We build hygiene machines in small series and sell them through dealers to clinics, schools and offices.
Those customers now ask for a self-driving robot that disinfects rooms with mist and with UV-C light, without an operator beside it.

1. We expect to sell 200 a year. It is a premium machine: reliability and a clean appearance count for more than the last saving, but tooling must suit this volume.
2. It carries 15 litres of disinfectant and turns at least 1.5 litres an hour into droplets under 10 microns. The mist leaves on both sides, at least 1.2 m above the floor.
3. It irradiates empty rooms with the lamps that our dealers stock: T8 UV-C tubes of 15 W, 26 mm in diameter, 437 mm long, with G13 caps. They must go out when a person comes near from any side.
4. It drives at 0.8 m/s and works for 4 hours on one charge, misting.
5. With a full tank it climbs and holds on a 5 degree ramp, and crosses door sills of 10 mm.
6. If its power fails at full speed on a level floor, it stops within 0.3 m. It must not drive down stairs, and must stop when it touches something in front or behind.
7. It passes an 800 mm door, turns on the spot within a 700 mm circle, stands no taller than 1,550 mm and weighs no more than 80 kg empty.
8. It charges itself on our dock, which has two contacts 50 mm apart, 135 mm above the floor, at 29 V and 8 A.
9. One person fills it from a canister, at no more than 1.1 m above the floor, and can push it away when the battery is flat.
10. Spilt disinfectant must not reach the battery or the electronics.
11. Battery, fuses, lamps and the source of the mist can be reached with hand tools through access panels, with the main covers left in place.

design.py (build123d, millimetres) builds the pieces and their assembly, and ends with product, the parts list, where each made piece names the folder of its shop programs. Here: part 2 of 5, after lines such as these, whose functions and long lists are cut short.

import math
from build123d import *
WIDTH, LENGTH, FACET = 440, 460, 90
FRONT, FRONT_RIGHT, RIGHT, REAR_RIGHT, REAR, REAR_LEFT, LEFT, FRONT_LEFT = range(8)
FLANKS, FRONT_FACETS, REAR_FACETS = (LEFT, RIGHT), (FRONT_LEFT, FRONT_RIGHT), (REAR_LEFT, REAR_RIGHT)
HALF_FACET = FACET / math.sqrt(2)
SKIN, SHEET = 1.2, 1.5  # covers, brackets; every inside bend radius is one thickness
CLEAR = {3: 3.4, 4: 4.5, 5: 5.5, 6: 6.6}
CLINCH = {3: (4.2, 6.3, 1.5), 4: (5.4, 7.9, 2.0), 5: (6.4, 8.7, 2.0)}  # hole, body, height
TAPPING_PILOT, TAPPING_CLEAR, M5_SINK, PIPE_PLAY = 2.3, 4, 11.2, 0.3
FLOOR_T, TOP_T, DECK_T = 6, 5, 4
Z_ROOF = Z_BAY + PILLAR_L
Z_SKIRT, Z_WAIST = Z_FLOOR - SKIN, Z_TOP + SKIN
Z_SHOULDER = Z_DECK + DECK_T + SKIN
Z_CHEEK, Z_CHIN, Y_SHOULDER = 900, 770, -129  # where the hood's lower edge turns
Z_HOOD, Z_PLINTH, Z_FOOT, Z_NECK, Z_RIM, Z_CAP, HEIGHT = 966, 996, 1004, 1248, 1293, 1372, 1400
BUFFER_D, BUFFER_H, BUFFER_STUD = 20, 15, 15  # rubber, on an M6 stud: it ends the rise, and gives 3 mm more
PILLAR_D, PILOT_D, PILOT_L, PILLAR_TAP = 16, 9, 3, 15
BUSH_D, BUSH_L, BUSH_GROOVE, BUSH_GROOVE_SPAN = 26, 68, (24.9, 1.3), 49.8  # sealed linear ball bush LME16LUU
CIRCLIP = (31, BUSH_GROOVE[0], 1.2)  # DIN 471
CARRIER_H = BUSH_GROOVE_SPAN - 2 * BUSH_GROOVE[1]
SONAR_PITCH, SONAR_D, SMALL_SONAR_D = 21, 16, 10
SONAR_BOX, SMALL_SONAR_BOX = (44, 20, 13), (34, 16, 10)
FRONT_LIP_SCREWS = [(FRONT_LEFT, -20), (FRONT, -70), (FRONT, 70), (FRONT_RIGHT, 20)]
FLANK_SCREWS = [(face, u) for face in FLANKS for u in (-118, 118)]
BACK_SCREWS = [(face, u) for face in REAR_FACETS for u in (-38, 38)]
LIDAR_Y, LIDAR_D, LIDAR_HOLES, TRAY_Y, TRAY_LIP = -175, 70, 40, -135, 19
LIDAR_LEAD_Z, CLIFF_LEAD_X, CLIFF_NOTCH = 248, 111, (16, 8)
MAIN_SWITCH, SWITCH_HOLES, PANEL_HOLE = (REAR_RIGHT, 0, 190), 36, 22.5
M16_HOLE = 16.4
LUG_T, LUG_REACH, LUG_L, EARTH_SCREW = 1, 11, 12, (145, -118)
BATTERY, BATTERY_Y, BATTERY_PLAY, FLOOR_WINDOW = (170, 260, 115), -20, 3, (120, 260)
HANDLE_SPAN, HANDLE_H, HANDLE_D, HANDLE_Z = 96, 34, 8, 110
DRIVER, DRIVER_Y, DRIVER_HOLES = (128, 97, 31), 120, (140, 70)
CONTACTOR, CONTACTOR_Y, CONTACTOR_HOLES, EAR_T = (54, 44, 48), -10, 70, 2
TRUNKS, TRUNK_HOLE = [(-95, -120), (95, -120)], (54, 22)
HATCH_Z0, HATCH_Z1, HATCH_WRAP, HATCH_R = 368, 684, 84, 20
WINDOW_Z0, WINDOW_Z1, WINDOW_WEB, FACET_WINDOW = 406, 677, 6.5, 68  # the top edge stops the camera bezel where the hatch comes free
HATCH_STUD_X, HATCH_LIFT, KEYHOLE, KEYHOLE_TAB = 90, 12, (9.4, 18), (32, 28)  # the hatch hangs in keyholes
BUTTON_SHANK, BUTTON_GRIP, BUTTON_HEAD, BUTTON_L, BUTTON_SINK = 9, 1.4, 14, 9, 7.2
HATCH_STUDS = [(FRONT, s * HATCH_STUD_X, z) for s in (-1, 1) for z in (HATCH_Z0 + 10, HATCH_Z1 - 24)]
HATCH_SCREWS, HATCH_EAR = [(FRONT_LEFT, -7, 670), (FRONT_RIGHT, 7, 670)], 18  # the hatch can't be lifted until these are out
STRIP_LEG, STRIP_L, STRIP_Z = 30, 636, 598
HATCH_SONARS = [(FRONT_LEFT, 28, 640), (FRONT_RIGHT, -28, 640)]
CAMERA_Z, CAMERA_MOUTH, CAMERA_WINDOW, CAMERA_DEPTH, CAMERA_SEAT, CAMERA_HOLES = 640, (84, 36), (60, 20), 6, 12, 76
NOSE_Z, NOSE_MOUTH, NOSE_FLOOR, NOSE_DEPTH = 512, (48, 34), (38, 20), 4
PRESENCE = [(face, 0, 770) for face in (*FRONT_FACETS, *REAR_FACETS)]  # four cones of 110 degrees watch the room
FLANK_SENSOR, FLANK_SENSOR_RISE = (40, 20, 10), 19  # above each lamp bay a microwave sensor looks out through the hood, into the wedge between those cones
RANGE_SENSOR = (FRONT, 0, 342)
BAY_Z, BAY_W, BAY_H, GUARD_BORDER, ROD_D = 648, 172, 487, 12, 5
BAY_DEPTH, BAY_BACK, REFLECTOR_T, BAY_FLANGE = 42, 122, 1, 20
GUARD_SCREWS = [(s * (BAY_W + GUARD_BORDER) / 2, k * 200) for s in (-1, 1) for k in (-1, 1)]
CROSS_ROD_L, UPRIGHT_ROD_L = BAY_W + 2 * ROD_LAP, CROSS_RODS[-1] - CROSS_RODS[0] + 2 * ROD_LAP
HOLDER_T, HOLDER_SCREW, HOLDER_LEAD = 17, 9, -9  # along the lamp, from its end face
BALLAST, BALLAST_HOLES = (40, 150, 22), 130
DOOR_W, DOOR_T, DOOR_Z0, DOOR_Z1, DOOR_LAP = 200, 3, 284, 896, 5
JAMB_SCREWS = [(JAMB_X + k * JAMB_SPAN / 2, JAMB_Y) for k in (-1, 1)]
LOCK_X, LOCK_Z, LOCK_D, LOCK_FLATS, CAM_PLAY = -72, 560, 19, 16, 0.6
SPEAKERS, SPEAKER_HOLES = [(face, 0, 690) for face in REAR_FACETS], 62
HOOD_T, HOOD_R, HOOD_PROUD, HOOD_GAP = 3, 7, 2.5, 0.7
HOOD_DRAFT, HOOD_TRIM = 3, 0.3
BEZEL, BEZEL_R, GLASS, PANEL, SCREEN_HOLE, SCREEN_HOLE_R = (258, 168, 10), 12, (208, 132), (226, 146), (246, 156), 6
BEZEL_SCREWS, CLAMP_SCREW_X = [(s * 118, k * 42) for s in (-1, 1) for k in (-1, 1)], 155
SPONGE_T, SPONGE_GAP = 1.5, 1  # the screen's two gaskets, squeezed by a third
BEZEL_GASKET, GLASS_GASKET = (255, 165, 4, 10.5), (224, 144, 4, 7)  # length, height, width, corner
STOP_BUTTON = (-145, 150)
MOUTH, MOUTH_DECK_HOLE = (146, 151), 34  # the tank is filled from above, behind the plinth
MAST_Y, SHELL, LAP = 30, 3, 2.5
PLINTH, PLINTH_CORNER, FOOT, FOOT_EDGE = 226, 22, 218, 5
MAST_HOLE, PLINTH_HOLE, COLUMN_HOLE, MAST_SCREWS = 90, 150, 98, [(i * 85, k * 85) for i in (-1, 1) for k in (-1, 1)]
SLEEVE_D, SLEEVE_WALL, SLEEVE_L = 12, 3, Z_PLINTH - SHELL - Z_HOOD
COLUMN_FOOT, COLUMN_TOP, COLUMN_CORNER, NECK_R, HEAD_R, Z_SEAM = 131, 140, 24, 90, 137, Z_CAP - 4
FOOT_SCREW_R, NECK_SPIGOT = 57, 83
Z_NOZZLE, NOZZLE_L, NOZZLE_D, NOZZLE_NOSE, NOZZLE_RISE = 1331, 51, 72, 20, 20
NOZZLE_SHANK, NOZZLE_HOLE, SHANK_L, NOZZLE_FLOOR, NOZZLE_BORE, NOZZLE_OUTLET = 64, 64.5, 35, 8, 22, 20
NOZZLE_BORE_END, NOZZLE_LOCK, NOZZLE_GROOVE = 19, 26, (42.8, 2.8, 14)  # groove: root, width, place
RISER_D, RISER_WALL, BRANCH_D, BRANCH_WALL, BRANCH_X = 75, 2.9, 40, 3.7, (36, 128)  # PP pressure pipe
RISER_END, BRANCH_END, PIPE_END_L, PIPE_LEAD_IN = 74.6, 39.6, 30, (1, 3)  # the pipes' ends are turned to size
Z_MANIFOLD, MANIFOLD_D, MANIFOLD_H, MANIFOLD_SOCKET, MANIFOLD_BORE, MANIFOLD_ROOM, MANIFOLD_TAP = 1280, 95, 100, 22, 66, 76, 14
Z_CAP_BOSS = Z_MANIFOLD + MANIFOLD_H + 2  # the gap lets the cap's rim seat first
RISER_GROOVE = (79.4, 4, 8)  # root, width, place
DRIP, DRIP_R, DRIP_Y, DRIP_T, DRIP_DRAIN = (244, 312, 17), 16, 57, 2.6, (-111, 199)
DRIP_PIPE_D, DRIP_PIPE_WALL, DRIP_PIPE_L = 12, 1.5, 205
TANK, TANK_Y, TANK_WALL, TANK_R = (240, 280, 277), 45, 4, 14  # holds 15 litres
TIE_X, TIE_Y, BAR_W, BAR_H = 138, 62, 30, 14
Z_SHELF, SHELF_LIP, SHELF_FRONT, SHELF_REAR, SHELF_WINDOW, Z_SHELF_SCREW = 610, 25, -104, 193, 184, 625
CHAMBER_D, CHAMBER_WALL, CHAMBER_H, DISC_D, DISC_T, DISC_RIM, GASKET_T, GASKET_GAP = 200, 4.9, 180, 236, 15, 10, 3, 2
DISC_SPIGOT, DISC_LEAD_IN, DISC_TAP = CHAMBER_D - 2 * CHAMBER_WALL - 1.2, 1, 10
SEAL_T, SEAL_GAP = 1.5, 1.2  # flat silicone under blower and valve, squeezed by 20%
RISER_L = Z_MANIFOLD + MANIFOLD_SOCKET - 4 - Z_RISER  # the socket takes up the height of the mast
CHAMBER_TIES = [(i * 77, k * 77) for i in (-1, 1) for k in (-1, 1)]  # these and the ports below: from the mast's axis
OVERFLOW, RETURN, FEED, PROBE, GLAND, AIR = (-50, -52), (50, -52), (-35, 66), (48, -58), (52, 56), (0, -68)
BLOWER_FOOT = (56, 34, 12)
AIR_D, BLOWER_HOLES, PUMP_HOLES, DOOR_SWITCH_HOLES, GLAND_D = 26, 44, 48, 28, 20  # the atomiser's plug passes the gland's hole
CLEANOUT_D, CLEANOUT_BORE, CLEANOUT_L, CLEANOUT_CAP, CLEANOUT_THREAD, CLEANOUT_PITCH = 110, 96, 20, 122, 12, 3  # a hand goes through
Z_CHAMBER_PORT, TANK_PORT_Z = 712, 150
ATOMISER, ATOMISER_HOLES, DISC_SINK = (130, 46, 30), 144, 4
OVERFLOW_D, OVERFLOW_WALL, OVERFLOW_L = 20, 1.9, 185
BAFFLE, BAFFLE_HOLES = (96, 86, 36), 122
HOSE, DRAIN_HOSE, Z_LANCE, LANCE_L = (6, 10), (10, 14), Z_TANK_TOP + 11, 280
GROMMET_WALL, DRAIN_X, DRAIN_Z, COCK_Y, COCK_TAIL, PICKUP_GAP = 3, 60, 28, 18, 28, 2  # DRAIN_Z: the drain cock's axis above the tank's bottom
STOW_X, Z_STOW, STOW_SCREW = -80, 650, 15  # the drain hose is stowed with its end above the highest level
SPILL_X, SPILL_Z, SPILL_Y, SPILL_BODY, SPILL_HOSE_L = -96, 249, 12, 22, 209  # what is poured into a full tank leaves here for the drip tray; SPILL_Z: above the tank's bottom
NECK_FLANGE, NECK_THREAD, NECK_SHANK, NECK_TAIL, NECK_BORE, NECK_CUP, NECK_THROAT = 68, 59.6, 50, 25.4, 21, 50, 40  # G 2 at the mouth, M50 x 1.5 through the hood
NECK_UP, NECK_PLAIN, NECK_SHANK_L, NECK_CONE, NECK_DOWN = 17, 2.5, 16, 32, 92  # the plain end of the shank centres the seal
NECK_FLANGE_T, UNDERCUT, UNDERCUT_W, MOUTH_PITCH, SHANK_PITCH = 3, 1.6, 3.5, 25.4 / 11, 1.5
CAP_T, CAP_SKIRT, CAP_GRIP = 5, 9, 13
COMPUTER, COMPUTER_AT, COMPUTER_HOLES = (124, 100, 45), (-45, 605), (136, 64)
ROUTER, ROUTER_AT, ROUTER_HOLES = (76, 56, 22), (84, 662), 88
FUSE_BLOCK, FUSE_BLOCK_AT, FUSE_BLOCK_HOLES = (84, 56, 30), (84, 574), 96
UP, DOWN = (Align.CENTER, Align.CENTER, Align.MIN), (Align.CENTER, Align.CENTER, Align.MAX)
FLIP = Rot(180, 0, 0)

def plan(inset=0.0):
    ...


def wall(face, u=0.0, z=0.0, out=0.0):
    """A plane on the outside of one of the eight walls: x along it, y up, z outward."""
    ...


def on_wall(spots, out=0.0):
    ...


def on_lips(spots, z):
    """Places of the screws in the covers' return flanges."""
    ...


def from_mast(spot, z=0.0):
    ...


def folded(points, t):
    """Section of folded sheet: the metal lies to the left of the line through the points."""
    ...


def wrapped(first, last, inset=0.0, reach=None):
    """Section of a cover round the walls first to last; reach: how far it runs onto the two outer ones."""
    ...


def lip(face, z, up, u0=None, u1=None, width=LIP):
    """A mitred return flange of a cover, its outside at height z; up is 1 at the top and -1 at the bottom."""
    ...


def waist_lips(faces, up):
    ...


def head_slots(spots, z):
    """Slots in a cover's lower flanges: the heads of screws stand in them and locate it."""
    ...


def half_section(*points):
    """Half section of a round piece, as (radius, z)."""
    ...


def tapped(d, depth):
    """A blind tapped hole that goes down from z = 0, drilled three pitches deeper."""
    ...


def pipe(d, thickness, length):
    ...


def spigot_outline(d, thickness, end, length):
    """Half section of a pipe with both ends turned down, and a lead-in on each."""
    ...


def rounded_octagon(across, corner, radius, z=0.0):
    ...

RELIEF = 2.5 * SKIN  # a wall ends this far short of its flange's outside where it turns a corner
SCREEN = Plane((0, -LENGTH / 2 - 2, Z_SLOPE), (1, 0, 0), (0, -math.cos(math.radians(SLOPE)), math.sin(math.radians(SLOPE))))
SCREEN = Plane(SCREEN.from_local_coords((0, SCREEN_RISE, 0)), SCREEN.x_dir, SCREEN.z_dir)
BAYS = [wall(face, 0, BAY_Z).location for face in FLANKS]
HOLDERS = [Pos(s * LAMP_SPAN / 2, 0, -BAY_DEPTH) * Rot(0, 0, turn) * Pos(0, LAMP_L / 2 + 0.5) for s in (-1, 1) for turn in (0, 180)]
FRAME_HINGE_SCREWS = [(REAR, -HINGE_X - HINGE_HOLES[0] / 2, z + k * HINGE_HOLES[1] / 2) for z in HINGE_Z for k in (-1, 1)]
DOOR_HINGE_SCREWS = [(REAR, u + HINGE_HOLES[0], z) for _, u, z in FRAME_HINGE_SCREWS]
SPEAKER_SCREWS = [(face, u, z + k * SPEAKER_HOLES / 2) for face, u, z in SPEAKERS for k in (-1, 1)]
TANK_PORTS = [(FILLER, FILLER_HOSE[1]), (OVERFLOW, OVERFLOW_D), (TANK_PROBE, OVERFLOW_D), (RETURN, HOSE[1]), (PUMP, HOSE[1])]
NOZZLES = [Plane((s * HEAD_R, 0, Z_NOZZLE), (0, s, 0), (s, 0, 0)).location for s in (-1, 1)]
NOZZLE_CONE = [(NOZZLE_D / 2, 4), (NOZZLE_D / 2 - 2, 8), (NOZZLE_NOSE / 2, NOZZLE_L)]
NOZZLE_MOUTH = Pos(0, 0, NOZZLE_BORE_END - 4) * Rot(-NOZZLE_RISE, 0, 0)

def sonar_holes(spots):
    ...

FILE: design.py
# ======== Cabinet skins


def make_front_skin():
    """Front, front facets and both flanks of the cabinet."""
    cheek, chin, flank = Z_CHEEK - 3, Z_CHIN - HOOD_GAP, LENGTH / 2 - FACET
    middle, height = (WINDOW_Z0 + WINDOW_Z1) / 2, WINDOW_Z1 - WINDOW_Z0
    with BuildPart() as skin:
        extrude(Pos(0, 0, Z_WAIST + RELIEF) * wrapped(LEFT, RIGHT), Z_SHOULDER - Z_WAIST - 2 * RELIEF, dir=(0, 0, 1))
        with Locations(wall(FRONT, 0, chin).location):  # the top edge follows the hood's
            Box(WIDTH - 2 * FACET + 3, 200, 6, align=(Align.CENTER, Align.MIN, Align.CENTER), mode=Mode.SUBTRACT)
        for facet, side, way in zip(FRONT_FACETS, FLANKS, (1, -1)):
            end = HALF_FACET - 2
            with BuildSketch(wall(facet)):
                Polygon(*[(way * u, z) for u, z in ((-end - 3, cheek), (-end, cheek), (end, chin), (end + 3, chin), (end + 3, Z_HOOD), (-end - 3, Z_HOOD))][::way], align=None)
            extrude(amount=3, both=True, mode=Mode.SUBTRACT)
            with BuildSketch(wall(side)):
                Polygon(*[(way * u, z) for u, z in ((flank - 2, cheek), (flank + 1, cheek), (flank + 1, Z_HOOD), (-Y_SHOULDER, Z_HOOD), (-Y_SHOULDER, Z_SHOULDER - RELIEF))][::way], align=None)
            extrude(amount=3, both=True, mode=Mode.SUBTRACT)
        add(waist_lips(range(LEFT, LEFT + 5), -1))
        add(head_slots(FLANK_SCREWS + FRONT_LIP_SCREWS, Z_WAIST), mode=Mode.SUBTRACT)
        add([lip(LEFT, Z_SHOULDER, 1, u1=-Y_SHOULDER), lip(RIGHT, Z_SHOULDER, 1, u0=Y_SHOULDER)])
        with BuildSketch(wall(FRONT, 0, middle)) as window:  # behind the hatch, with two tabs for the upper keyholes
            Rectangle(WIDTH - 2 * (FACET + WINDOW_WEB), height)
            with Locations(*[(s * HATCH_STUD_X, height / 2) for s in (-1, 1)]):
                Rectangle(KEYHOLE_TAB[0], 2 * KEYHOLE_TAB[1], mode=Mode.SUBTRACT)
            fillet(window.vertices(), 4)
        for (face, u, z), way in zip(HATCH_SCREWS, (1, -1)):  # one in each facet, with an ear for the hatch's screw
            with BuildSketch(wall(face)) as window:
                with Locations((way * (HALF_FACET - WINDOW_WEB - FACET_WINDOW / 2), middle)):
                    Rectangle(FACET_WINDOW, height)
                with Locations((u, z)):
                    Rectangle(HATCH_EAR, HATCH_EAR, mode=Mode.SUBTRACT)
                fillet(window.vertices(), 4)
        with BuildSketch(*on_wall(HATCH_STUDS)):  # the buttons' shanks lie on the slots' ends
            with Locations((0, (HATCH_LIFT + KEYHOLE[0] - BUTTON_SHANK) / 2)):
                SlotCenterToCenter(HATCH_LIFT, KEYHOLE[0], rotation=90)
            with Locations((0, HATCH_LIFT)):
                Circle(KEYHOLE[1] / 2)
        with BuildSketch(*BAYS):
            RectangleRounded(BAY_W, BAY_H, 2)
            with Locations(*GUARD_SCREWS):
                Circle(CLEAR[3] / 2)
        extrude(amount=-2, mode=Mode.SUBTRACT)
        with Locations(*on_lips(FLANK_SCREWS, Z_SHOULDER)):
            Hole(CLEAR[4] / 2, 2)
        for spots, d in ((PRESENCE[:2], M16_HOLE), ([RANGE_SENSOR], 8.4), (HATCH_SCREWS, CLINCH[4][0])):
            with Locations(*on_wall(spots)):
                Hole(d / 2, 2)
    return skin.part


def make_seam_strip():  # spot-welded into the front skin; the rear skin's edge lies on it
    with BuildPart() as strip:
        extrude(wrapped(RIGHT, REAR_RIGHT, SKIN, STRIP_LEG), STRIP_L / 2, both=True)
    return strip.part


def make_hatch():
    with BuildPart() as hatch:
        extrude(Pos(0, 0, HATCH_Z0) * wrapped(FRONT_LEFT, FRONT_RIGHT, -SKIN, HATCH_WRAP), HATCH_Z1 - HATCH_Z0, dir=(0, 0, 1))
        ends = hatch.edges().filter_by(lambda edge: abs(edge.length - SKIN) < 0.01 and abs(edge.center().X) > WIDTH / 2 - FACET + 20)
        fillet(ends, HATCH_R)
        for z, mouth in ((CAMERA_Z, CAMERA_MOUTH), (NOSE_Z, NOSE_MOUTH)):
            with BuildSketch(wall(FRONT, 0, z, SKIN)):
                RectangleRounded(mouth[0] + 2.4, mouth[1] + 2.4, 4.2)
            extrude(amount=-2, mode=Mode.SUBTRACT)
        with Locations(*sonar_holes(HATCH_SONARS)):
            Hole(SMALL_SONAR_D / 2 + 0.2, 2)
        with Locations(*on_wall(HATCH_SCREWS)):
            Hole(5 / 2, 2)
    return hatch.part


def button_outline():
    shank, head = BUTTON_SHANK / 2, BUTTON_HEAD / 2
    return [(0, 0), (shank, 0), (shank, BUTTON_GRIP), (head, BUTTON_GRIP + 1), (head, 4), (4, BUTTON_L), (0, BUTTON_L)]


def make_hatch_button():  # its nose finds the keyhole, and the cone under its head draws the hatch onto the skin
    with BuildPart() as button:
        revolve(half_section(*button_outline()), Axis.Z)
        with Locations(FLIP):
            CounterSinkHole(4 / 2, BUTTON_SINK / 2, counter_sink_angle=90)
    return button.part


def funnel(mouth, floor, depth):
    """The sloping recess of a sensor bezel."""
    with BuildPart() as recess:
        with BuildSketch():
            RectangleRounded(*mouth, 3)
        with BuildSketch(Plane.XY.offset(-depth)):
            RectangleRounded(*floor, 1.5)
        loft()
    return recess.part


def make_camera_bezel():
    with BuildPart() as bezel:
        with BuildSketch():
            RectangleRounded(CAMERA_MOUTH[0] + 2, CAMERA_MOUTH[1] + 2, 4)
        extrude(amount=-SKIN)
        with BuildSketch(Plane.XY.offset(-SKIN)):  # bonded to the back of the hatch
            RectangleRounded(CAMERA_MOUTH[0] + 18, CAMERA_MOUTH[1] + 12, 4)
        extrude(amount=SKIN - CAMERA_SEAT)
        add(funnel(CAMERA_MOUTH, CAMERA_WINDOW, CAMERA_DEPTH), mode=Mode.SUBTRACT)
        with Locations((0, 0, -CAMERA_DEPTH + 1)):
            Box(*CAMERA_WINDOW, 3, align=DOWN, mode=Mode.SUBTRACT)
        with Locations((0, 0, -CAMERA_DEPTH - 1)):
            Box(CAMERA_WINDOW[0] + 8.6, CAMERA_WINDOW[1] + 8.6, 10, align=DOWN, mode=Mode.SUBTRACT)
        with Locations(*[(k * CAMERA_HOLES / 2, 0, -CAMERA_SEAT) for k in (-1, 1)]):
            Hole(TAPPING_PILOT / 2, 8)
    return bezel.part


def make_camera_window():
    with BuildPart() as window:
        with BuildSketch():
            RectangleRounded(CAMERA_WINDOW[0] + 8, CAMERA_WINDOW[1] + 8, 2)
        extrude(amount=-1.5)
    return window.part


def make_sonar_bezel():
    with BuildPart() as bezel:
        with BuildSketch():
            RectangleRounded(NOSE_MOUTH[0] + 2, NOSE_MOUTH[1] + 2, 4)
        extrude(amount=-SKIN)
        with BuildSketch(Plane.XY.offset(-SKIN)):  # bonded to the back of the hatch
            RectangleRounded(NOSE_MOUTH[0] + 14, NOSE_MOUTH[1] + 14, 4)
        extrude(amount=-NOSE_DEPTH)
        add(funnel(NOSE_MOUTH, NOSE_FLOOR, NOSE_DEPTH), mode=Mode.SUBTRACT)
        with GridLocations(SONAR_PITCH, 0, 2, 1):
            Hole(SMALL_SONAR_D / 2 + 0.3)
    return bezel.part


def make_rear_skin():
    with BuildPart() as skin:
        extrude(Pos(0, 0, Z_WAIST + RELIEF) * wrapped(REAR_RIGHT, REAR_LEFT), Z_SHOULDER - Z_WAIST - 2 * RELIEF, dir=(0, 0, 1))
        add(waist_lips((REAR, *REAR_FACETS), -1) + [lip(face, Z_SHOULDER, 1) for face in (REAR, *REAR_FACETS)])
        add(head_slots(BACK_SCREWS, Z_WAIST), mode=Mode.SUBTRACT)
        with BuildSketch(wall(REAR, 0, (DOOR_Z0 + DOOR_Z1) / 2)):
            RectangleRounded(DOOR_W - 2 * DOOR_LAP, DOOR_Z1 - DOOR_Z0 - 2 * DOOR_LAP, 8)
        with BuildSketch(*on_wall(SPEAKERS)):
            with GridLocations(0, 7, 1, 5):
                SlotOverall(34, 3)
        extrude(amount=-2, mode=Mode.SUBTRACT)
        with Locations(*on_lips(BACK_SCREWS, Z_SHOULDER)):
            Hole(CLEAR[4] / 2, 2)
        with Locations(*[(x, y, Z_SHOULDER) for x, y in JAMB_SCREWS]):
            Hole(CLEAR[6] / 2, 2)
        for spots, d in ((FRAME_HINGE_SCREWS, CLEAR[4]), (SPEAKER_SCREWS, CLEAR[3]), (PRESENCE[2:], M16_HOLE)):
            with Locations(*on_wall(spots)):
                Hole(d / 2, 2)
    return skin.part


def make_door():  # its origin is the foot of the rear wall
    with BuildPart() as door:
        with BuildSketch():
            with Locations((0, (DOOR_Z0 + DOOR_Z1) / 2)):
                RectangleRounded(DOOR_W, DOOR_Z1 - DOOR_Z0, 12)
            with Locations((0, DOOR_Z0 + 110), (0, DOOR_Z1 - 70)):  # air for the blower and the ballasts
                with GridLocations(0, 10, 1, 6):
                    SlotOverall(100, 4, mode=Mode.SUBTRACT)
            with Locations(*[(u, z) for _, u, z in DOOR_HINGE_SCREWS]):
                Circle(CLINCH[4][0] / 2, mode=Mode.SUBTRACT)
        extrude(amount=DOOR_T)
        with BuildSketch(Plane((-LOCK_X, LOCK_Z, 0))):  # double-D hole of a 19 mm cam lock
            Circle(LOCK_D / 2 + 0.25)
            Rectangle(LOCK_FLATS + 0.5, 2 * LOCK_D, mode=Mode.INTERSECT)
        extrude(amount=DOOR_T, mode=Mode.SUBTRACT)
    return door.part


# ======== Lamp bays; their origin is the middle of the opening in the flank


def make_reflector():
    mouth, back, rim = BAY_W / 2 - 1, BAY_BACK / 2, -SKIN
    with BuildPart() as reflector:
        trough = [(mouth + BAY_FLANGE, rim), (mouth, rim), (back, -BAY_DEPTH), (-back, -BAY_DEPTH), (-mouth, rim), (-mouth - BAY_FLANGE, rim)]
        extrude(Plane.XZ * folded(trough, REFLECTOR_T), BAY_H / 2 - 3, both=True)
        ends = [(BAY_H / 2, rim - 0.5), (BAY_H / 2, -BAY_DEPTH), (-BAY_H / 2, -BAY_DEPTH), (-BAY_H / 2, rim - 0.5)]
        extrude(Plane.YZ * folded(ends, REFLECTOR_T), back - 2, both=True)
        for way in (1, -1):  # the end walls widen with the trough
            with BuildSketch(Plane.XZ.offset(way * BAY_H / 2)):
                Polygon((2 - back, 3 - BAY_DEPTH), (back - 2, 3 - BAY_DEPTH), (mouth - 1, rim - 0.5), (1 - mouth, rim - 0.5), align=None)
            extrude(amount=way * REFLECTOR_T)
        with Locations(*[(x, y, rim) for x, y in GUARD_SCREWS]):
            Hole(CLINCH[3][0] / 2, 2)
        with Locations(*[place * Pos(0, HOLDER_SCREW) for place in HOLDERS], *[(0, k * BALLAST_HOLES / 2, -BAY_DEPTH) for k in (-1, 1)]):
            Hole(CLEAR[3] / 2, 2)
        with Locations(*[place * Pos(0, HOLDER_LEAD) for place in HOLDERS]):
            Hole(8.4 / 2, 2)
    return reflector.part


def make_guard_frame():
    with BuildPart() as frame:
        with BuildSketch():
            RectangleRounded(BAY_W + 2 * GUARD_BORDER, BAY_H + 2 * GUARD_BORDER, 3)
            RectangleRounded(BAY_W, BAY_H, 2, mode=Mode.SUBTRACT)
            with Locations(*GUARD_SCREWS):
                Circle(CLEAR[3] / 2, mode=Mode.SUBTRACT)
        extrude(amount=SHEET)
    return frame.part


def rod(length):
    with BuildPart() as wire:
        Cylinder(ROD_D / 2, length)
    return wire.part


def make_cross_rod():
    return rod(CROSS_ROD_L)


def make_upright_rod():
    return rod(UPRIGHT_ROD_L)


# ======== Hood and screen

HOOD_EDGE = [(-LENGTH, Z_CHIN), (1 - LENGTH / 2, Z_CHIN), (FACET - LENGTH / 2 - 1, Z_CHEEK), (Y_SHOULDER - 1, Z_SHOULDER + HOOD_GAP), (LENGTH, Z_SHOULDER + HOOD_GAP)]


def hood_body(inset):
    """The hood as a solid that runs on below its edge; every wall leans in from its own lower edge."""
    heights = [Z_CHIN, Z_CHIN, Z_CHEEK, *[Z_SHOULDER] * 4, Z_CHEEK]
    edge = [Vector(x, y, z) for (x, y), z in zip(plan(-HOOD_PROUD), heights)]
    with BuildPart() as body:
        with Locations((0, 0, Z_HOOD - HOOD_R)):
            Box(2 * WIDTH, 2 * LENGTH, Z_HOOD - Z_CHIN + 20, align=DOWN)
        for face in range(8):
            a, b = edge[face], edge[(face + 1) % 8]
            if face in FLANKS:
                a, b = Vector(a.X, a.Y, Z_SHOULDER), Vector(b.X, b.Y, Z_SHOULDER)
            outward = wall(face).z_dir.rotate(Axis((0, 0, 0), b - a), -HOOD_DRAFT)
            split(bisect_by=Plane(a, z_dir=outward).offset(-HOOD_R), keep=Keep.BOTTOM)
        split(bisect_by=SCREEN.offset(-HOOD_R), keep=Keep.BOTTOM)
        offset(amount=HOOD_R - inset, kind=Kind.ARC)
    return body.part


def below_hood():
    with BuildPart() as room:
        with BuildSketch(Plane.YZ):
            Polygon((LENGTH, Z_CHIN - 40), *HOOD_EDGE[::-1], (-LENGTH, Z_CHIN - 40), align=None)
        extrude(amount=WIDTH, both=True)
    return room.part


def hood_plan():
    with BuildSketch() as rim:
        Polygon(*plan(HOOD_TRIM - HOOD_PROUD), align=None)
        fillet(rim.vertices(), HOOD_R + 1)
    return rim.sketch


HOOD_HOLES = [(from_mast((0, 0))[:2], RISER_D + 2 * GROMMET_WALL), (STOP_BUTTON, PANEL_HOLE), (MOUTH, NECK_SHANK + 0.5), *((from_mast(spot)[:2], CLEAR[6]) for spot in MAST_SCREWS)]


def make_hood():
    with BuildPart() as hood:
        add(hood_body(0))
        add(hood_body(HOOD_T), mode=Mode.SUBTRACT)
        add(below_hood(), mode=Mode.SUBTRACT)
        extrude(hood_plan(), HEIGHT, mode=Mode.INTERSECT)  # the trim cut
        for (x, y), d in HOOD_HOLES:
            with Locations((x, y, Z_HOOD)):
                Hole(d / 2, 5)
        with BuildSketch(SCREEN):
            RectangleRounded(*SCREEN_HOLE, SCREEN_HOLE_R)
            with GridLocations(2 * CLAMP_SCREW_X, 0, 2, 1):
                Circle(CLEAR[3] / 2)
        extrude(amount=HOOD_T + 0.5, both=True, mode=Mode.SUBTRACT)
    return hood.part


def band(length, height, width, corner):
    with BuildSketch() as ring:
        RectangleRounded(length, height, corner)
        RectangleRounded(length - 2 * width, height - 2 * width, corner - width, mode=Mode.SUBTRACT)
    return ring.sketch


def make_bezel_gasket():  # between bezel and hood
    with BuildPart() as gasket:
        extrude(band(*BEZEL_GASKET), SPONGE_T)
    return gasket.part


def make_glass_gasket():  # between bezel and glass
    with BuildPart() as gasket:
        extrude(band(*GLASS_GASKET), SPONGE_T)
    return gasket.part


def make_screen_bezel():
    with BuildPart() as bezel:
        with BuildSketch():
            RectangleRounded(*BEZEL[:2], BEZEL_R)
        extrude(amount=BEZEL[2])
        fillet(bezel.edges().group_by(Axis.Z)[-1], 2.5)
        with BuildSketch():  # pilots in the hood
            RectangleRounded(SCREEN_HOLE[0] - 1, SCREEN_HOLE[1] - 1, SCREEN_HOLE_R)
        extrude(amount=-HOOD_T)
        extrude(offset(band(*BEZEL_GASKET), 0.2, mode=Mode.PRIVATE), SPONGE_GAP, mode=Mode.SUBTRACT)
        with Locations((0, 0, BEZEL[2] - 2)):
            Box(PANEL[0] + 0.8, PANEL[1] + 0.8, 20, align=DOWN, mode=Mode.SUBTRACT)
        with BuildSketch():
            RectangleRounded(*GLASS, 2)
        extrude(amount=BEZEL[2], mode=Mode.SUBTRACT)
        with Locations(*[(x, y, -HOOD_T) for x, y in BEZEL_SCREWS]):
            Hole(TAPPING_PILOT / 2, 9.5)
    return bezel.part


def make_screen_clamp():  # bears on panel, bezel and hood from behind
    x, y = BEZEL_SCREWS[-1]
    with BuildPart() as clamp:
        with BuildSketch() as blank:
            with Locations((x + 2, 0)):
                Rectangle(28, 2 * y + 20)
            with Locations((x, 0)):
                Rectangle(CLAMP_SCREW_X + 7 - x, 20, align=(Align.MIN, Align.CENTER))
            fillet(blank.vertices(), 3)
        extrude(amount=-SHEET)
        with Locations((x, y), (x, -y)):
            Hole(CLEAR[3] / 2)
        with Locations((CLAMP_SCREW_X, 0)):
            Hole(CLINCH[3][0] / 2)
    return clamp.part


def neck_outline():
    tail, shank, mouth, rim = NECK_TAIL / 2, NECK_SHANK / 2, NECK_THREAD / 2, NECK_FLANGE_T
    return [(NECK_BORE / 2, -NECK_DOWN), (tail - 1, -NECK_DOWN), (tail, 4 - NECK_DOWN), (tail, -NECK_CONE), (shank - UNDERCUT, -NECK_SHANK_L), (shank, UNDERCUT - NECK_SHANK_L),
            (shank, 0), (NECK_FLANGE / 2, 0), (NECK_FLANGE / 2, rim),
            (mouth - UNDERCUT, rim), (mouth - UNDERCUT, rim + UNDERCUT_W), (mouth, rim + UNDERCUT_W), (mouth, NECK_UP - UNDERCUT), (mouth - UNDERCUT, NECK_UP),
            (NECK_CUP / 2, NECK_UP), (NECK_CUP / 2, 6), (NECK_THROAT / 2, 1), (NECK_THROAT / 2, 2 - NECK_SHANK_L), (NECK_BORE / 2, 2 - NECK_CONE)]


def make_filler_neck():  # a funnel in the hood's top, which takes a canister's spout
    with BuildPart() as neck:
        revolve(half_section(*neck_outline()), Axis.Z)
    return neck.part


# ======== Column and head; their origin is on the mast's axis, at floor level


def plinth_body(inset, below=0.0):
    """below: how far the flanks run on under the rim."""
    corner, foot = PLINTH_CORNER - inset * (2 - math.sqrt(2)), PLINTH + 4 + 4 * below / (Z_PLINTH - Z_HOOD - inset)
    with BuildPart() as body:
        loft([rounded_octagon(foot - 2 * inset, corner, 10 - inset, Z_HOOD - below), rounded_octagon(PLINTH - 2 * inset, corner, 10 - inset, Z_PLINTH - inset)])
        fillet(body.edges().group_by(Axis.Z)[-1], 4.5 - inset)
    return body.part


def make_plinth():
    with BuildPart() as plinth:
        add(plinth_body(0))
        add(plinth_body(SHELL), mode=Mode.SUBTRACT)
        with Locations((0, 0, Z_PLINTH)):
            Hole(PLINTH_HOLE / 2, 2 * SHELL)
            with Locations(*MAST_SCREWS):
                Hole(CLEAR[6] / 2, 2 * SHELL)
    return plinth.part


def make_plinth_sleeve():  # takes the pull of a mast screw
    return pipe(SLEEVE_D, SLEEVE_WALL, SLEEVE_L)


def foot_plan():
    return rounded_octagon(FOOT, PLINTH_CORNER - 2, 10)


def make_foot_plate():
    with BuildPart() as foot:
        extrude(foot_plan(), Z_FOOT - Z_PLINTH)
        chamfer(foot.edges().group_by(Axis.Z)[-1], FOOT_EDGE)
        Hole(MAST_HOLE / 2)
        with PolarLocations(FOOT_SCREW_R, 4):
            Hole(TAPPING_CLEAR / 2)
        with Locations(*[(x, y, Z_FOOT - Z_PLINTH) for x, y in MAST_SCREWS]):
            CounterSinkHole(CLEAR[5] / 2, M5_SINK / 2, counter_sink_angle=90)
    return foot.part


def column_body(inset):
    """A faceted shaft out of which a round neck grows."""
    corner = COLUMN_CORNER - inset * (2 - math.sqrt(2))
    with BuildPart() as body:
        loft([rounded_octagon(COLUMN_FOOT - 2 * inset, corner, 8 - inset, Z_FOOT), rounded_octagon(COLUMN_TOP - 2 * inset, corner, 8 - inset, Z_NECK)], ruled=True)
        with BuildSketch(Plane.XZ):
            with BuildLine():
                Spline((65 - inset, 1110), (70.5 - inset, 1170), (80 - inset, 1224), (NECK_R - inset, Z_NECK))
                Polyline((NECK_R - inset, Z_NECK), (0, Z_NECK), (0, 1110), (65 - inset, 1110))
            make_face()
        revolve(Rot(0, 0, 45) * body.pending_faces.pop(), Axis.Z)
    return body.part


def make_column():
    with BuildPart() as column:
        add(column_body(0))
        add(column_body(SHELL), mode=Mode.SUBTRACT)
        extrude(rounded_octagon(COLUMN_FOOT - 2, COLUMN_CORNER, 7, Z_FOOT), SHELL)  # flange and screw bosses
        with BuildSketch(Plane.XY.offset(Z_FOOT)):  # ribs tie the bosses to the wall
            with PolarLocations(FOOT_SCREW_R + 4.5, 4):
                Rectangle(5, 2.6)
        extrude(amount=13, taper=1)
        with Locations((0, 0, Z_FOOT)):
            Hole(COLUMN_HOLE / 2, SHELL)
            with PolarLocations(FOOT_SCREW_R, 4):
                Cone(3.7, 3.4, 14, align=UP)
                Cone(1.5, 1.35, 12, align=UP, mode=Mode.SUBTRACT)
    return column.part


def bowl_shell():
    low, land = HEAD_R - 1.4, HEAD_R - 1  # a degree of draft on the drum
    with BuildPart() as bowl:
        with BuildSketch(Plane.XZ):
            with BuildLine():
                flare = Spline((NECK_R, Z_NECK), (100, 1264), (113, 1277), (126, 1285))
                ThreePointArc(flare @ 1, (low - 3, Z_RIM - 3), (low, Z_RIM + 4))
                Polyline((low, Z_RIM + 4), (HEAD_R, Z_SEAM), (land, Z_SEAM), (HEAD_R - SHELL, Z_SEAM - LAP), (low - SHELL, Z_RIM + 4))  # a cone centres the cap
                ThreePointArc((low - SHELL, Z_RIM + 4), (low - 5.2, Z_RIM - 1), (124.6, 1287.7))
                Spline((124.6, 1287.7), (111.2, 1279.5), (97.6, 1265.8), (NECK_R - 3.5, Z_NECK + 1.5))
                Polyline((NECK_R - 3.5, Z_NECK + 1.5), (NECK_SPIGOT, Z_NECK - LAP), (NECK_SPIGOT + 2, Z_NECK - LAP), (NECK_R - SHELL - 0.3, Z_NECK), (NECK_R, Z_NECK))
            make_face()
        revolve(axis=Axis.Z)
    return bowl.part


def make_head_bowl():
    with BuildPart() as bowl:
        add(bowl_shell())
        with Locations(*NOZZLES):
            Hole(NOZZLE_HOLE / 2, 15)
    return bowl.part


def make_head_cap():
    inner, tip, ceiling, seat = HEAD_R - SHELL, Z_SEAM - LAP + 0.2, HEIGHT - SHELL, Z_CAP_BOSS
    with BuildPart() as cap:
        with BuildSketch(Plane.XZ):
            with BuildLine():
                dome = TangentArc((0, HEIGHT), (HEAD_R - 5, Z_CAP + 3), tangent=(1, 0))
                TangentArc(dome @ 1, (HEAD_R, Z_SEAM), tangent=dome % 1)
                Polyline((HEAD_R, Z_SEAM), (HEAD_R - 1.3, Z_SEAM), (inner - 0.1, tip), (inner - 1, tip), (inner - 1.1, Z_SEAM))
                RadiusArc((inner - 1.1, Z_SEAM), (HEAD_R - 6.2, Z_CAP + 0.2), -4.8)
                TangentArc((6.1, ceiling), (HEAD_R - 6.2, Z_CAP + 0.2), tangent=(1, 0))
                Polyline((6.1, ceiling), (5.8, seat), (3.5, seat), (3.5, ceiling), (0, ceiling), (0, HEIGHT))  # boss for the insert that screws onto the manifold
            make_face()
        revolve(axis=Axis.Z)
    return cap.part

def nozzle_outline():
    root, width, place = NOZZLE_GROOVE
    socket, shank = (BRANCH_END + PIPE_PLAY) / 2, NOZZLE_SHANK / 2
    return [(socket + 1, -SHANK_L), (shank - 1, -SHANK_L), (shank, 1 - SHANK_L), (shank, 0), (NOZZLE_D / 2, 0), *NOZZLE_CONE, (0, NOZZLE_L),
            (0, NOZZLE_BORE_END + 0.3 * NOZZLE_BORE), (NOZZLE_BORE / 2, NOZZLE_BORE_END), (NOZZLE_BORE / 2, -NOZZLE_FLOOR), (socket, -NOZZLE_FLOOR),
            (socket, -place), (root / 2, -place), (root / 2, -place - width), (socket, -place - width), (socket, 2 - SHANK_L)]


def make_nozzle():
    with BuildPart() as nozzle:
        revolve(half_section(*nozzle_outline()), Axis.Z)
        with Locations(NOZZLE_MOUTH):  # the outlet rises
            Cylinder(NOZZLE_OUTLET / 2, NOZZLE_L, align=UP, mode=Mode.SUBTRACT)
        with Locations(Pos(0, NOZZLE_SHANK / 2, -NOZZLE_LOCK) * Rot(-90, 0, 0)):  # for the set screw that holds its aim
            Hole(5 / 2, NOZZLE_SHANK / 2)
    return nozzle.part


def manifold_outline():
    root, width, place = RISER_GROOVE
    socket = (RISER_END + PIPE_PLAY) / 2
    return [(socket + 2, 0), (MANIFOLD_D / 2, 0), (MANIFOLD_D / 2, MANIFOLD_H - 1), (MANIFOLD_D / 2 - 1, MANIFOLD_H), (0, MANIFOLD_H), (0, MANIFOLD_ROOM), (MANIFOLD_BORE / 2, MANIFOLD_ROOM),
            (MANIFOLD_BORE / 2, MANIFOLD_SOCKET), (socket, MANIFOLD_SOCKET), (socket, place + width), (root / 2, place + width), (root / 2, place), (socket, place), (socket, 4)]


def make_manifold():
    with BuildPart() as manifold:
        revolve(half_section(*manifold_outline()), Axis.Z)
        with Locations(Pos(0, 0, Z_NOZZLE - Z_MANIFOLD) * Rot(0, 90, 0)):
            Hole(BRANCH_D / 2 - BRANCH_WALL)
        with Locations(*[Pos(s * BRANCH_X[0], 0, Z_NOZZLE - Z_MANIFOLD) * Rot(0, s * 90, 0) for s in (-1, 1)]):
            Cylinder((BRANCH_END + PIPE_PLAY) / 2, 20, align=UP, mode=Mode.SUBTRACT)
        with Locations((0, 0, MANIFOLD_H)):
            add(tapped(6, MANIFOLD_TAP), mode=Mode.SUBTRACT)
    return manifold.part


BRANCH_OUTLINE = spigot_outline(BRANCH_D, BRANCH_WALL, BRANCH_END, BRANCH_X[1] - BRANCH_X[0])
RISER_OUTLINE = spigot_outline(RISER_D, RISER_WALL, RISER_END, RISER_L)


def make_branch_pipe():
    with BuildPart() as branch:
        revolve(half_section(*BRANCH_OUTLINE), Axis.Z)
    return branch.part


def make_riser():
    with BuildPart() as riser:
        revolve(half_section(*RISER_OUTLINE), Axis.Z)
    return riser.part


# ======== Tank and mist chamber


def drip_body(grow):
    """The inside of the drip tray, grown by the wall; it runs on past the rim."""
    with BuildPart() as body:
        with BuildSketch(Plane.XY.offset(DRIP_T - grow)):
            RectangleRounded(DRIP[0] + 2 * grow, DRIP[1] + 2 * grow, DRIP_R + grow)
        extrude(amount=DRIP[2] + 4 + grow, taper=-4)
        fillet(body.edges().group_by(Axis.Z)[0], 3 + grow)
    return body.part


def make_drip_tray():
    with BuildPart() as tray:
        add(drip_body(DRIP_T))
        add(drip_body(0), mode=Mode.SUBTRACT)
        split(bisect_by=Plane.XY.offset(DRIP[2]), keep=Keep.BOTTOM)
        with Locations((DRIP_DRAIN[0], DRIP_DRAIN[1] - DRIP_Y)):
            Hole((DRIP_PIPE_D + PIPE_PLAY) / 2)
    return tray.part


def make_drip_pipe():  # leads spills out under the floor plate, clear of the battery
    return pipe(DRIP_PIPE_D, DRIP_PIPE_WALL, DRIP_PIPE_L)


def tank_body(inset):
    with BuildPart() as body:
        with Locations((0, 0, inset)):
            Box(*(size - 2 * inset for size in TANK), align=UP)
        fillet(body.edges(), TANK_R - inset)
    return body.part


TANK_SIDE_PORTS = [*((spot, HOSE[1] + 2 * GROMMET_WALL) for spot in ((DRAIN_X, DRAIN_Z), (SPILL_X, SPILL_Z))), ((0, TANK_PORT_Z), CLEANOUT_D + PIPE_PLAY)]


def make_tank():
    with BuildPart() as tank:
        add(tank_body(0))
        add(tank_body(TANK_WALL), mode=Mode.SUBTRACT)
        for (x, y), d in TANK_PORTS:
            with Locations((x, MAST_Y + y - TANK_Y, TANK[2])):
                Hole(d / 2 + GROMMET_WALL, 6)
        for (x, z), d in TANK_SIDE_PORTS:
            with Locations(Pos(x, TANK[1] / 2, z) * Rot(-90, 0, 0)):
                Hole(d / 2, 6)
    return tank.part


def make_tank_bar():
    with BuildPart() as bar:
        extrude(Plane.YZ * folded([(-BAR_W / 2, BAR_H), (-BAR_W / 2, 0), (BAR_W / 2, 0), (BAR_W / 2, BAR_H)], SHEET), TIE_X + 10, both=True)
        with GridLocations(2 * TIE_X, 0, 2, 1):
            Hole(CLEAR[6] / 2, 2)
    return bar.part


def chamber_disc():
    with BuildPart() as disc:
        Cylinder(DISC_D / 2, DISC_RIM, align=UP)
        Cylinder(DISC_SPIGOT / 2, DISC_T, align=UP)
        chamfer(disc.edges().group_by(Axis.Z)[-1], DISC_LEAD_IN)
        with Locations(*CHAMBER_TIES):
            Hole(CLEAR[5] / 2)
    return disc.part


def make_chamber_floor():
    with BuildPart() as floor:
        add(chamber_disc())
        with Locations(OVERFLOW):
            Hole((OVERFLOW_D + PIPE_PLAY) / 2)
        with Locations(RETURN):
            Hole(12 / 2)
        with Locations(*[(k * ATOMISER_HOLES / 2, 0, DISC_T) for k in (-1, 1)]):
            add(tapped(4, DISC_TAP), mode=Mode.SUBTRACT)
    return floor.part


LID_PORTS = [((0, 0), RISER_END + PIPE_PLAY), (AIR, AIR_D), (FEED, HOSE[1] + 2 * GROMMET_WALL), (PROBE, OVERFLOW_D + 2 * GROMMET_WALL)]


def make_chamber_lid():  # its top face lies at z = 0
    with BuildPart() as lid:
        add(chamber_disc(), rotation=(180, 0, 0))
        for spot, d in (*LID_PORTS, (GLAND, GLAND_D)):
            with Locations(spot):
                Hole(d / 2)
        with Locations(AIR):
            with GridLocations(BLOWER_HOLES, 0, 2, 1):
                Hole(CLEAR[4] / 2)
        with Locations(*[Pos(k * BAFFLE_HOLES / 2, 0, -DISC_T) * FLIP for k in (-1, 1)]):
            add(tapped(4, DISC_TAP), mode=Mode.SUBTRACT)
    return lid.part


def make_chamber_wall():  # through its port, behind the door, the discs are wiped and the atomiser comes out
    with BuildPart() as shell:
        add(pipe(CHAMBER_D, CHAMBER_WALL, CHAMBER_H))
        with Locations(Pos(0, 0, Z_CHAMBER_PORT - Z_SHELF - DISC_RIM) * Rot(-90, 0, 0)):
            Cylinder((CLEANOUT_D + PIPE_PLAY) / 2, CHAMBER_D, align=UP, mode=Mode.SUBTRACT)
    return shell.part


def make_chamber_gasket():  # sponge, squeezed by a third under the thumb nuts
    return pipe(CHAMBER_D + 4, CHAMBER_WALL + 2, GASKET_T)


def make_blower_gasket():
    with BuildPart() as gasket:
        with BuildSketch():
            RectangleRounded(*BLOWER_FOOT[:2], 4)
        extrude(amount=SEAL_T)
        Hole(AIR_D / 2)
        with GridLocations(BLOWER_HOLES, 0, 2, 1):
            Hole(CLEAR[4] / 2)
    return gasket.part


def make_overflow_pipe():  # its mouth limits the depth of liquid over the discs
    return pipe(OVERFLOW_D, OVERFLOW_WALL, OVERFLOW_L)


def make_baffle():  # keeps splashes out of the riser
    half, foot, drop = BAFFLE[0] / 2, BAFFLE_HOLES / 2 + 9, BAFFLE[2]
    with BuildPart() as baffle:
        extrude(Plane.XZ * folded([(foot, 0), (half, 0), (half, -drop), (-half, -drop), (-half, 0), (-foot, 0)], REFLECTOR_T), BAFFLE[1] / 2, both=True)
        with GridLocations(BAFFLE_HOLES, 0, 2, 1):
            Hole(CLEAR[4] / 2, 2)
    return baffle.part


# ======== Standard parts


def screw(d, length, head, key, socket):
    """A shank under a head of the half section given, with a hexagon socket."""
    with BuildPart() as part:
        revolve(half_section((0, -length), (0.4 * d, -length), (d / 2, 0.1 * d - length), *head, (0, head[-1][1])), Axis.Z)
        with BuildSketch(Plane.XY.offset(head[-1][1])):
            RegularPolygon(key / 2, 6, major_radius=False)
        extrude(amount=-socket, mode=Mode.SUBTRACT)
    return part.part


def make_button_screw(d, length):  # ISO 7380
    r, k = {3: 5.7, 4: 7.6, 5: 9.5, 6: 10.5}[d] / 2, 0.55 * d
    return screw(d, length, [(d / 2, 0), (r, 0), (r, 0.15 * k), (0.9 * r, 0.42 * k), (0.68 * r, 0.78 * k), (0.42 * r, k)], {3: 2, 4: 2.5, 5: 3, 6: 4}[d], 0.6 * k)


def make_cap_screw(d, length):  # ISO 4762
    r = {4: 7, 6: 10}[d] / 2
    return screw(d, length, [(d / 2, 0), (r, 0), (r, 0.9 * d), (0.9 * r, d)], d - 1, 0.55 * d)


def make_countersunk_screw(d, length):  # ISO 10642
    return screw(d, length, [(d / 2, -0.62 * d), (1.12 * d, 0)], {4: 2.5, 5: 3}[d], 0.44 * d)


def make_set_screw(d, length):  # ISO 4026
    return screw(d, length, [(d / 2, 0)], d / 2, 0.6 * d)


def make_tapping_screw(d, length):
    with BuildPart() as part:
        revolve(half_section((0, -length), (0.1 * d, -length), (d / 2, 0.8 * d - length), (d / 2, 0), (0.95 * d, 0), (0.95 * d, 0.48 * d), (0.63 * d, 0.83 * d), (0, 0.83 * d)), Axis.Z)
        with Locations((0, 0, 0.83 * d)):
            for turn in (0, 90):
                Box(d, 0.2 * d, 0.45 * d, rotation=(0, 0, turn), align=DOWN, mode=Mode.SUBTRACT)
    return part.part


def make_nut(d, flats, height, collar=0.0):
    with BuildPart() as nut:
        with BuildSketch():
            RegularPolygon(flats / 2, 6, major_radius=False)
        extrude(amount=height)
        if collar:
            Cylinder(0.46 * flats, height + collar, align=UP)
        Hole(d / 2)
    return nut.part


def make_washer(outside, bore, thickness):
    return pipe(outside, (outside - bore) / 2, thickness)


def make_knurled_nut():  # DIN 466 M5
    with BuildPart() as nut:
        revolve(half_section((2.5, 0), (5, 0), (5, 6.5), (10, 6.5), (10, 11.5), (2.5, 11.5)), Axis.Z)
    return nut.part


def make_clinch_nut(d):
    hole, body, height = CLINCH[d]
    with BuildPart() as nut:
        revolve(half_section((d / 2, -0.9), (hole / 2, -0.9), (hole / 2, 0), (body / 2, 0), (body / 2, height), (d / 2, height)), Axis.Z)
    return nut.part


def make_threaded_rod(d, length):
    with BuildPart() as stud:
        Cylinder(d / 2, length, align=DOWN)
    return stud.part


def make_insert():  # M6 x 10
    with BuildPart() as insert:
        revolve(half_section((3, 0), (3.5, 0), (3.5, -10), (3, -10)), Axis.Z)
    return insert.part


def make_weld_stud():  # ISO 13918 PT, M4 x 8
    with BuildPart() as stud:
        Cylinder(5.5 / 2, 0.8, align=UP)
        Cylinder(4 / 2, 8.8, align=UP)
    return stud.part


def make_o_ring(bore, cord):
    with BuildPart() as ring:
        Torus((bore + cord) / 2, cord / 2)
    return ring.part


def make_gland():  # M20, with a split insert for a lead that has its plug on
    with BuildPart() as gland:
        revolve(half_section((3, -9), (GLAND_D / 2, -9), (GLAND_D / 2, 8), (12, 8), (12, 17), (9, 22), (3, 22)), Axis.Z)
        with BuildSketch():
            RegularPolygon(24 / 2, 6, major_radius=False)
            Circle(3, mode=Mode.SUBTRACT)
        extrude(amount=4)
    return gland.part


def make_circlip():
    with BuildPart() as clip:
        add(make_washer(*CIRCLIP))
        Box(CIRCLIP[0], 3, CIRCLIP[2], align=(Align.MIN, Align.CENTER, Align.MIN), mode=Mode.SUBTRACT)
    return clip.part


def make_guide_bush():  # LME16LUU; the inside is drawn plain
    with BuildPart() as bush:
        add(pipe(BUSH_D, (BUSH_D - PILLAR_D - 0.05) / 2, BUSH_L))
        chamfer(bush.edges().filter_by(GeomType.CIRCLE), 0.5)
        with Locations(*[(0, 0, z) for z in ((BUSH_L - BUSH_GROOVE_SPAN) / 2, (BUSH_L + CARRIER_H) / 2)]):
            add(make_washer(BUSH_D + 1, *BUSH_GROOVE), mode=Mode.SUBTRACT)
    return bush.part


def make_buffer():
    with BuildPart() as buffer:
        Cylinder(BUFFER_D / 2, BUFFER_H, align=DOWN)
        fillet(buffer.edges().group_by(Axis.Z)[0], 2)
        Cylinder(6 / 2, BUFFER_STUD, align=UP)
    return buffer.part


def make_handle():
    with BuildPart() as handle:
        with BuildLine(Plane.XZ):
            FilletPolyline((-HANDLE_SPAN / 2, 0), (-HANDLE_SPAN / 2, HANDLE_H - HANDLE_D / 2), (HANDLE_SPAN / 2, HANDLE_H - HANDLE_D / 2), (HANDLE_SPAN / 2, 0), radius=12)
        with BuildSketch(Plane((-HANDLE_SPAN / 2, 0, 0))):
            Circle(HANDLE_D / 2)
        sweep()
        with GridLocations(HANDLE_SPAN, 0, 2, 1):
            Hole(4 / 2, 10)
    return handle.part


def make_grommet(bore):  # push-in tank seal, drawn as it is before it is squeezed
    inner, outer = bore / 2 - (0.2 if bore <= OVERFLOW_D else bore / 75), bore / 2 + GROMMET_WALL + 0.2
    with BuildPart() as grommet:
        revolve(half_section((inner, -8), (outer - 1, -8), (outer, -6), (outer, 0), (outer + 2.8, 0), (outer + 2.8, 3), (inner + 0.8, 3), (inner, 2)), Axis.Z)
    return grommet.part


def make_trunk_grommet():
    with BuildPart() as grommet:
        for grow, z0, z1 in ((0, -TOP_T, 0), (3, 0, 1.5)):
            with BuildSketch(Plane.XY.offset(z0)):
                SlotOverall(TRUNK_HOLE[0] + grow, TRUNK_HOLE[1] + grow)
                SlotOverall(TRUNK_HOLE[0] - 3, TRUNK_HOLE[1] - 3, mode=Mode.SUBTRACT)
            extrude(amount=z1 - z0)
    return grommet.part


def make_hose_clip(d):  # ear clip
    with BuildPart() as clip:
        Cylinder(d / 2 + 0.5, 7)
        with Locations((d / 2 + 1, 0)):
            Box(3, 4, 7)
        Hole(d / 2 - 0.2)
    return clip.part


def make_worm_clip(d):
    with BuildPart() as clip:
        Cylinder(d / 2 + 0.5, 9)
        with Locations(Pos(d / 2 + 4, 0) * Rot(90, 0, 0)):
            Cylinder(4.5, 14)
            with BuildSketch():
                RegularPolygon(7 / 2, 6, major_radius=False)
            extrude(amount=-13)
        Hole(d / 2 - 0.2)
    return clip.part


def make_hose_holder():  # the drain hose snaps in
    rise = TANK_Y + TANK[1] / 2 + COCK_Y - SHELF_REAR
    with BuildPart() as holder:
        with Locations((-STOW_SCREW / 2, 0)):
            Box(STOW_SCREW + 12, 12, EAR_T, align=UP)
        with Locations(Pos(0, 0, rise) * Rot(90, 0, 0)):
            Cylinder(DRAIN_HOSE[1] / 2 + 2, 12)
            Cylinder(DRAIN_HOSE[1] / 2 - 0.2, 12, mode=Mode.SUBTRACT)
        with Locations((0, 0, rise)):
            Box(DRAIN_HOSE[1] - 3, 12, DRAIN_HOSE[1], align=UP, mode=Mode.SUBTRACT)
        with Locations((-STOW_SCREW, 0)):
            Hole(CLEAR[3] / 2)
    return holder.part


def make_tank_socket():  # weld-in clean-out DN 110, its mouth at z = 0
    with BuildPart() as socket:
        bore, tube, back = CLEANOUT_BORE / 2, CLEANOUT_D / 2, -CLEANOUT_L
        revolve(half_section((bore, 0), (tube, 0), (tube, back + 3), (tube + 6, back + 3), (tube + 6, back), (tube, back), (tube, back - TANK_WALL), (bore, back - TANK_WALL)), Axis.Z)
    return socket.part


def make_chamber_socket():  # the same with a saddle for 200 mm pipe
    with BuildPart() as socket:
        add(pipe(CLEANOUT_D, (CLEANOUT_D - CLEANOUT_BORE) / 2, CLEANOUT_L + 30), rotation=(180, 0, 0))
        with Locations(Pos(0, 0, -CLEANOUT_L - CHAMBER_D / 2) * Rot(90, 0, 0)):
            Cylinder(CHAMBER_D / 2 - CHAMBER_WALL, 2 * CLEANOUT_D, mode=Mode.SUBTRACT)
    return socket.part


def make_cleanout_cap():
    with BuildPart() as cap:
        revolve(half_section((0, 0), (CLEANOUT_D / 2, 0), (CLEANOUT_D / 2, -CLEANOUT_THREAD), (CLEANOUT_CAP / 2, -CLEANOUT_THREAD), (CLEANOUT_CAP / 2, 4), (0, 4)), Axis.Z)
        with BuildSketch():  # grip
            SlotOverall(CLEANOUT_BORE, 10)
        extrude(amount=14)
    return cap.part


def make_filler_cap():  # seats on the neck's mouth
    with BuildPart() as cap:
        revolve(half_section((0, 0), (NECK_THREAD / 2, 0), (NECK_THREAD / 2, -CAP_SKIRT), (NECK_FLANGE / 2, -CAP_SKIRT), (NECK_FLANGE / 2, CAP_T - 1), (NECK_FLANGE / 2 - 1, CAP_T), (0, CAP_T)), Axis.Z)
        with BuildSketch(Plane.XY.offset(CAP_T)):  # grip, with the lock in its middle
            SlotOverall(NECK_THREAD, 10)
            Circle(11)
        extrude(amount=CAP_GRIP)
        with Locations((0, 0, CAP_T + CAP_GRIP)):
            Box(7, 1.5, 5, align=DOWN, mode=Mode.SUBTRACT)
    return cap.part


def make_ring_lug(d):  # bent up at right angles
    with BuildPart() as lug:
        with BuildSketch():
            Circle(d)
            Rectangle(LUG_REACH, 5, align=(Align.MIN, Align.CENTER))
            Circle(CLEAR[d] / 2, mode=Mode.SUBTRACT)
        extrude(amount=LUG_T)
        with Locations((LUG_REACH, 0)):
            Cylinder(3, LUG_L, align=UP)
    return lug.part


# ======== Bought units

X, Y, Z = Vector(1, 0, 0), Vector(0, 1, 0), Vector(0, 0, 1)
PLUG_L = 6
SOCKETS = {  # keyed sockets of each unit: place and direction
    "Battery": {name: ((x, BATTERY[1] / 2, z), Y) for name, x, z in (("plus", 62, 100), ("minus", 62, 70), ("charge plus", 25, 100), ("charge minus", -25, 100), ("data", -62, 100))},
    "Main switch": {"in": ((12, -22, -18), -Y), "out": ((0, 0, -34), -Z)},
    "Fuse block": {
        **{name: ((FUSE_BLOCK[0] / 2, y, z), X) for name, (z, y) in zip(("drives minus", "drives", "minus", "in", "board", "earth", "coil", "logic"), ((z, y) for z in (10, 24) for y in (-22, -10, 10, 22)))},
        **{name: ((x, FUSE_BLOCK[1] / 2, 20), Y) for name, x in (("computer", -26), ("screen", 0), ("router", 26))},
    },
    "Contactor": {"out": ((-18, CONTACTOR[1] / 2, 28), Y), **{name: ((x, -CONTACTOR[1] / 2, 28), -Y) for name, x in (("coil", -18), ("coil feed", 0), ("in", 18))}},
    "Motor driver": {  # the power plugs face the battery door
        **{name: ((x, DRIVER[1] / 2, 13), Y) for name, x in (("left", -48), ("supply", -24), ("bus", 0), ("minus", 24), ("right", 48))},
        **{name: ((s * DRIVER[0] / 2, y, 16), s * X) for name, s, y in (("release", -1, 18), ("rear edge", 1, 18), ("front edge", 1, 0), ("logic", 1, -18))},
    },
    "Router": {"supply": ((ROUTER[0] / 2, -14, 14), X), "net": ((-20, ROUTER[1] / 2, 14), Y)},
    "Computer": {
        **{name: ((x, COMPUTER[1] / 2, 26), Y) for name, x in (("screen", -20), ("net", 15), ("supply", 45))}, "host": ((45, -COMPUTER[1] / 2, 30), -Y),
        **{name: ((-COMPUTER[0] / 2, y, z), -X) for name, (z, y) in zip(("cliff 1", "cliff 2", "cliff 3", "cliff 4", "lidar", "bus", "battery", "sonar", "dock"), ((z, y) for z in (14, 30) for y in (-40, -20, 0, 20, 40)))},
    },
    "Lidar": {"usb": ((0, LIDAR_D / 2 - 4, LIDAR_LEAD_Z - Z_ROOF), Y)},
    "Sonar": {"a": ((-SONAR_BOX[0] / 2, 0, -7), -X), "b": ((SONAR_BOX[0] / 2, 0, -7), X)},
    "Small sonar": {"a": ((-8, -SMALL_SONAR_BOX[1] / 2, -5.5), -Y), "b": ((8, -SMALL_SONAR_BOX[1] / 2, -5.5), -Y)},
    "Camera": {"usb": ((0, 13, -14), Y)},
    "Touch panel": {name: ((x, -20, -26), -Z) for name, x in (("speaker left", -75), ("camera", 0), ("net", 35), ("supply", 55), ("speaker right", 75))},
    "Speaker": {"lead": ((0, -15, -16), -Y)},
    "Ballast": {"supply": ((0, -58, -14), -Y), **{k: ((s * BALLAST[0] / 2, way * 30, -12), X * s) for k, (s, way) in enumerate(((-1, 1), (-1, -1), (1, 1), (1, -1)))}},
    "Pump": {"lead": ((-16, 0, 40), -X)},
    "Return valve": {"lead": ((-28, -12, -26), -Y)},
    "Blower": {"lead": ((-58, 0, 52), -X)},
    "Door switch": {"lead": ((0, -9, 12), -Y)},
    "Flank sensor": {"lead": ((0, 0, -FLANK_SENSOR[2]), -Z)},
}


def socket_places(unit):
    return {name: Plane(at, z_dir=way).location for name, (at, way) in SOCKETS[unit].items()}


def plugs(unit):
    """The unit's sockets with their plugs in them."""
    with BuildPart() as plug:
        with Locations((0, 0, -3)):
            Box(10, 8, PLUG_L + 3, align=UP)
        with Locations((0, 4.5, 1)):  # latch and key
            Box(3, 1.5, PLUG_L - 2, align=UP)
    return [place * plug.part for place in socket_places(unit).values()]
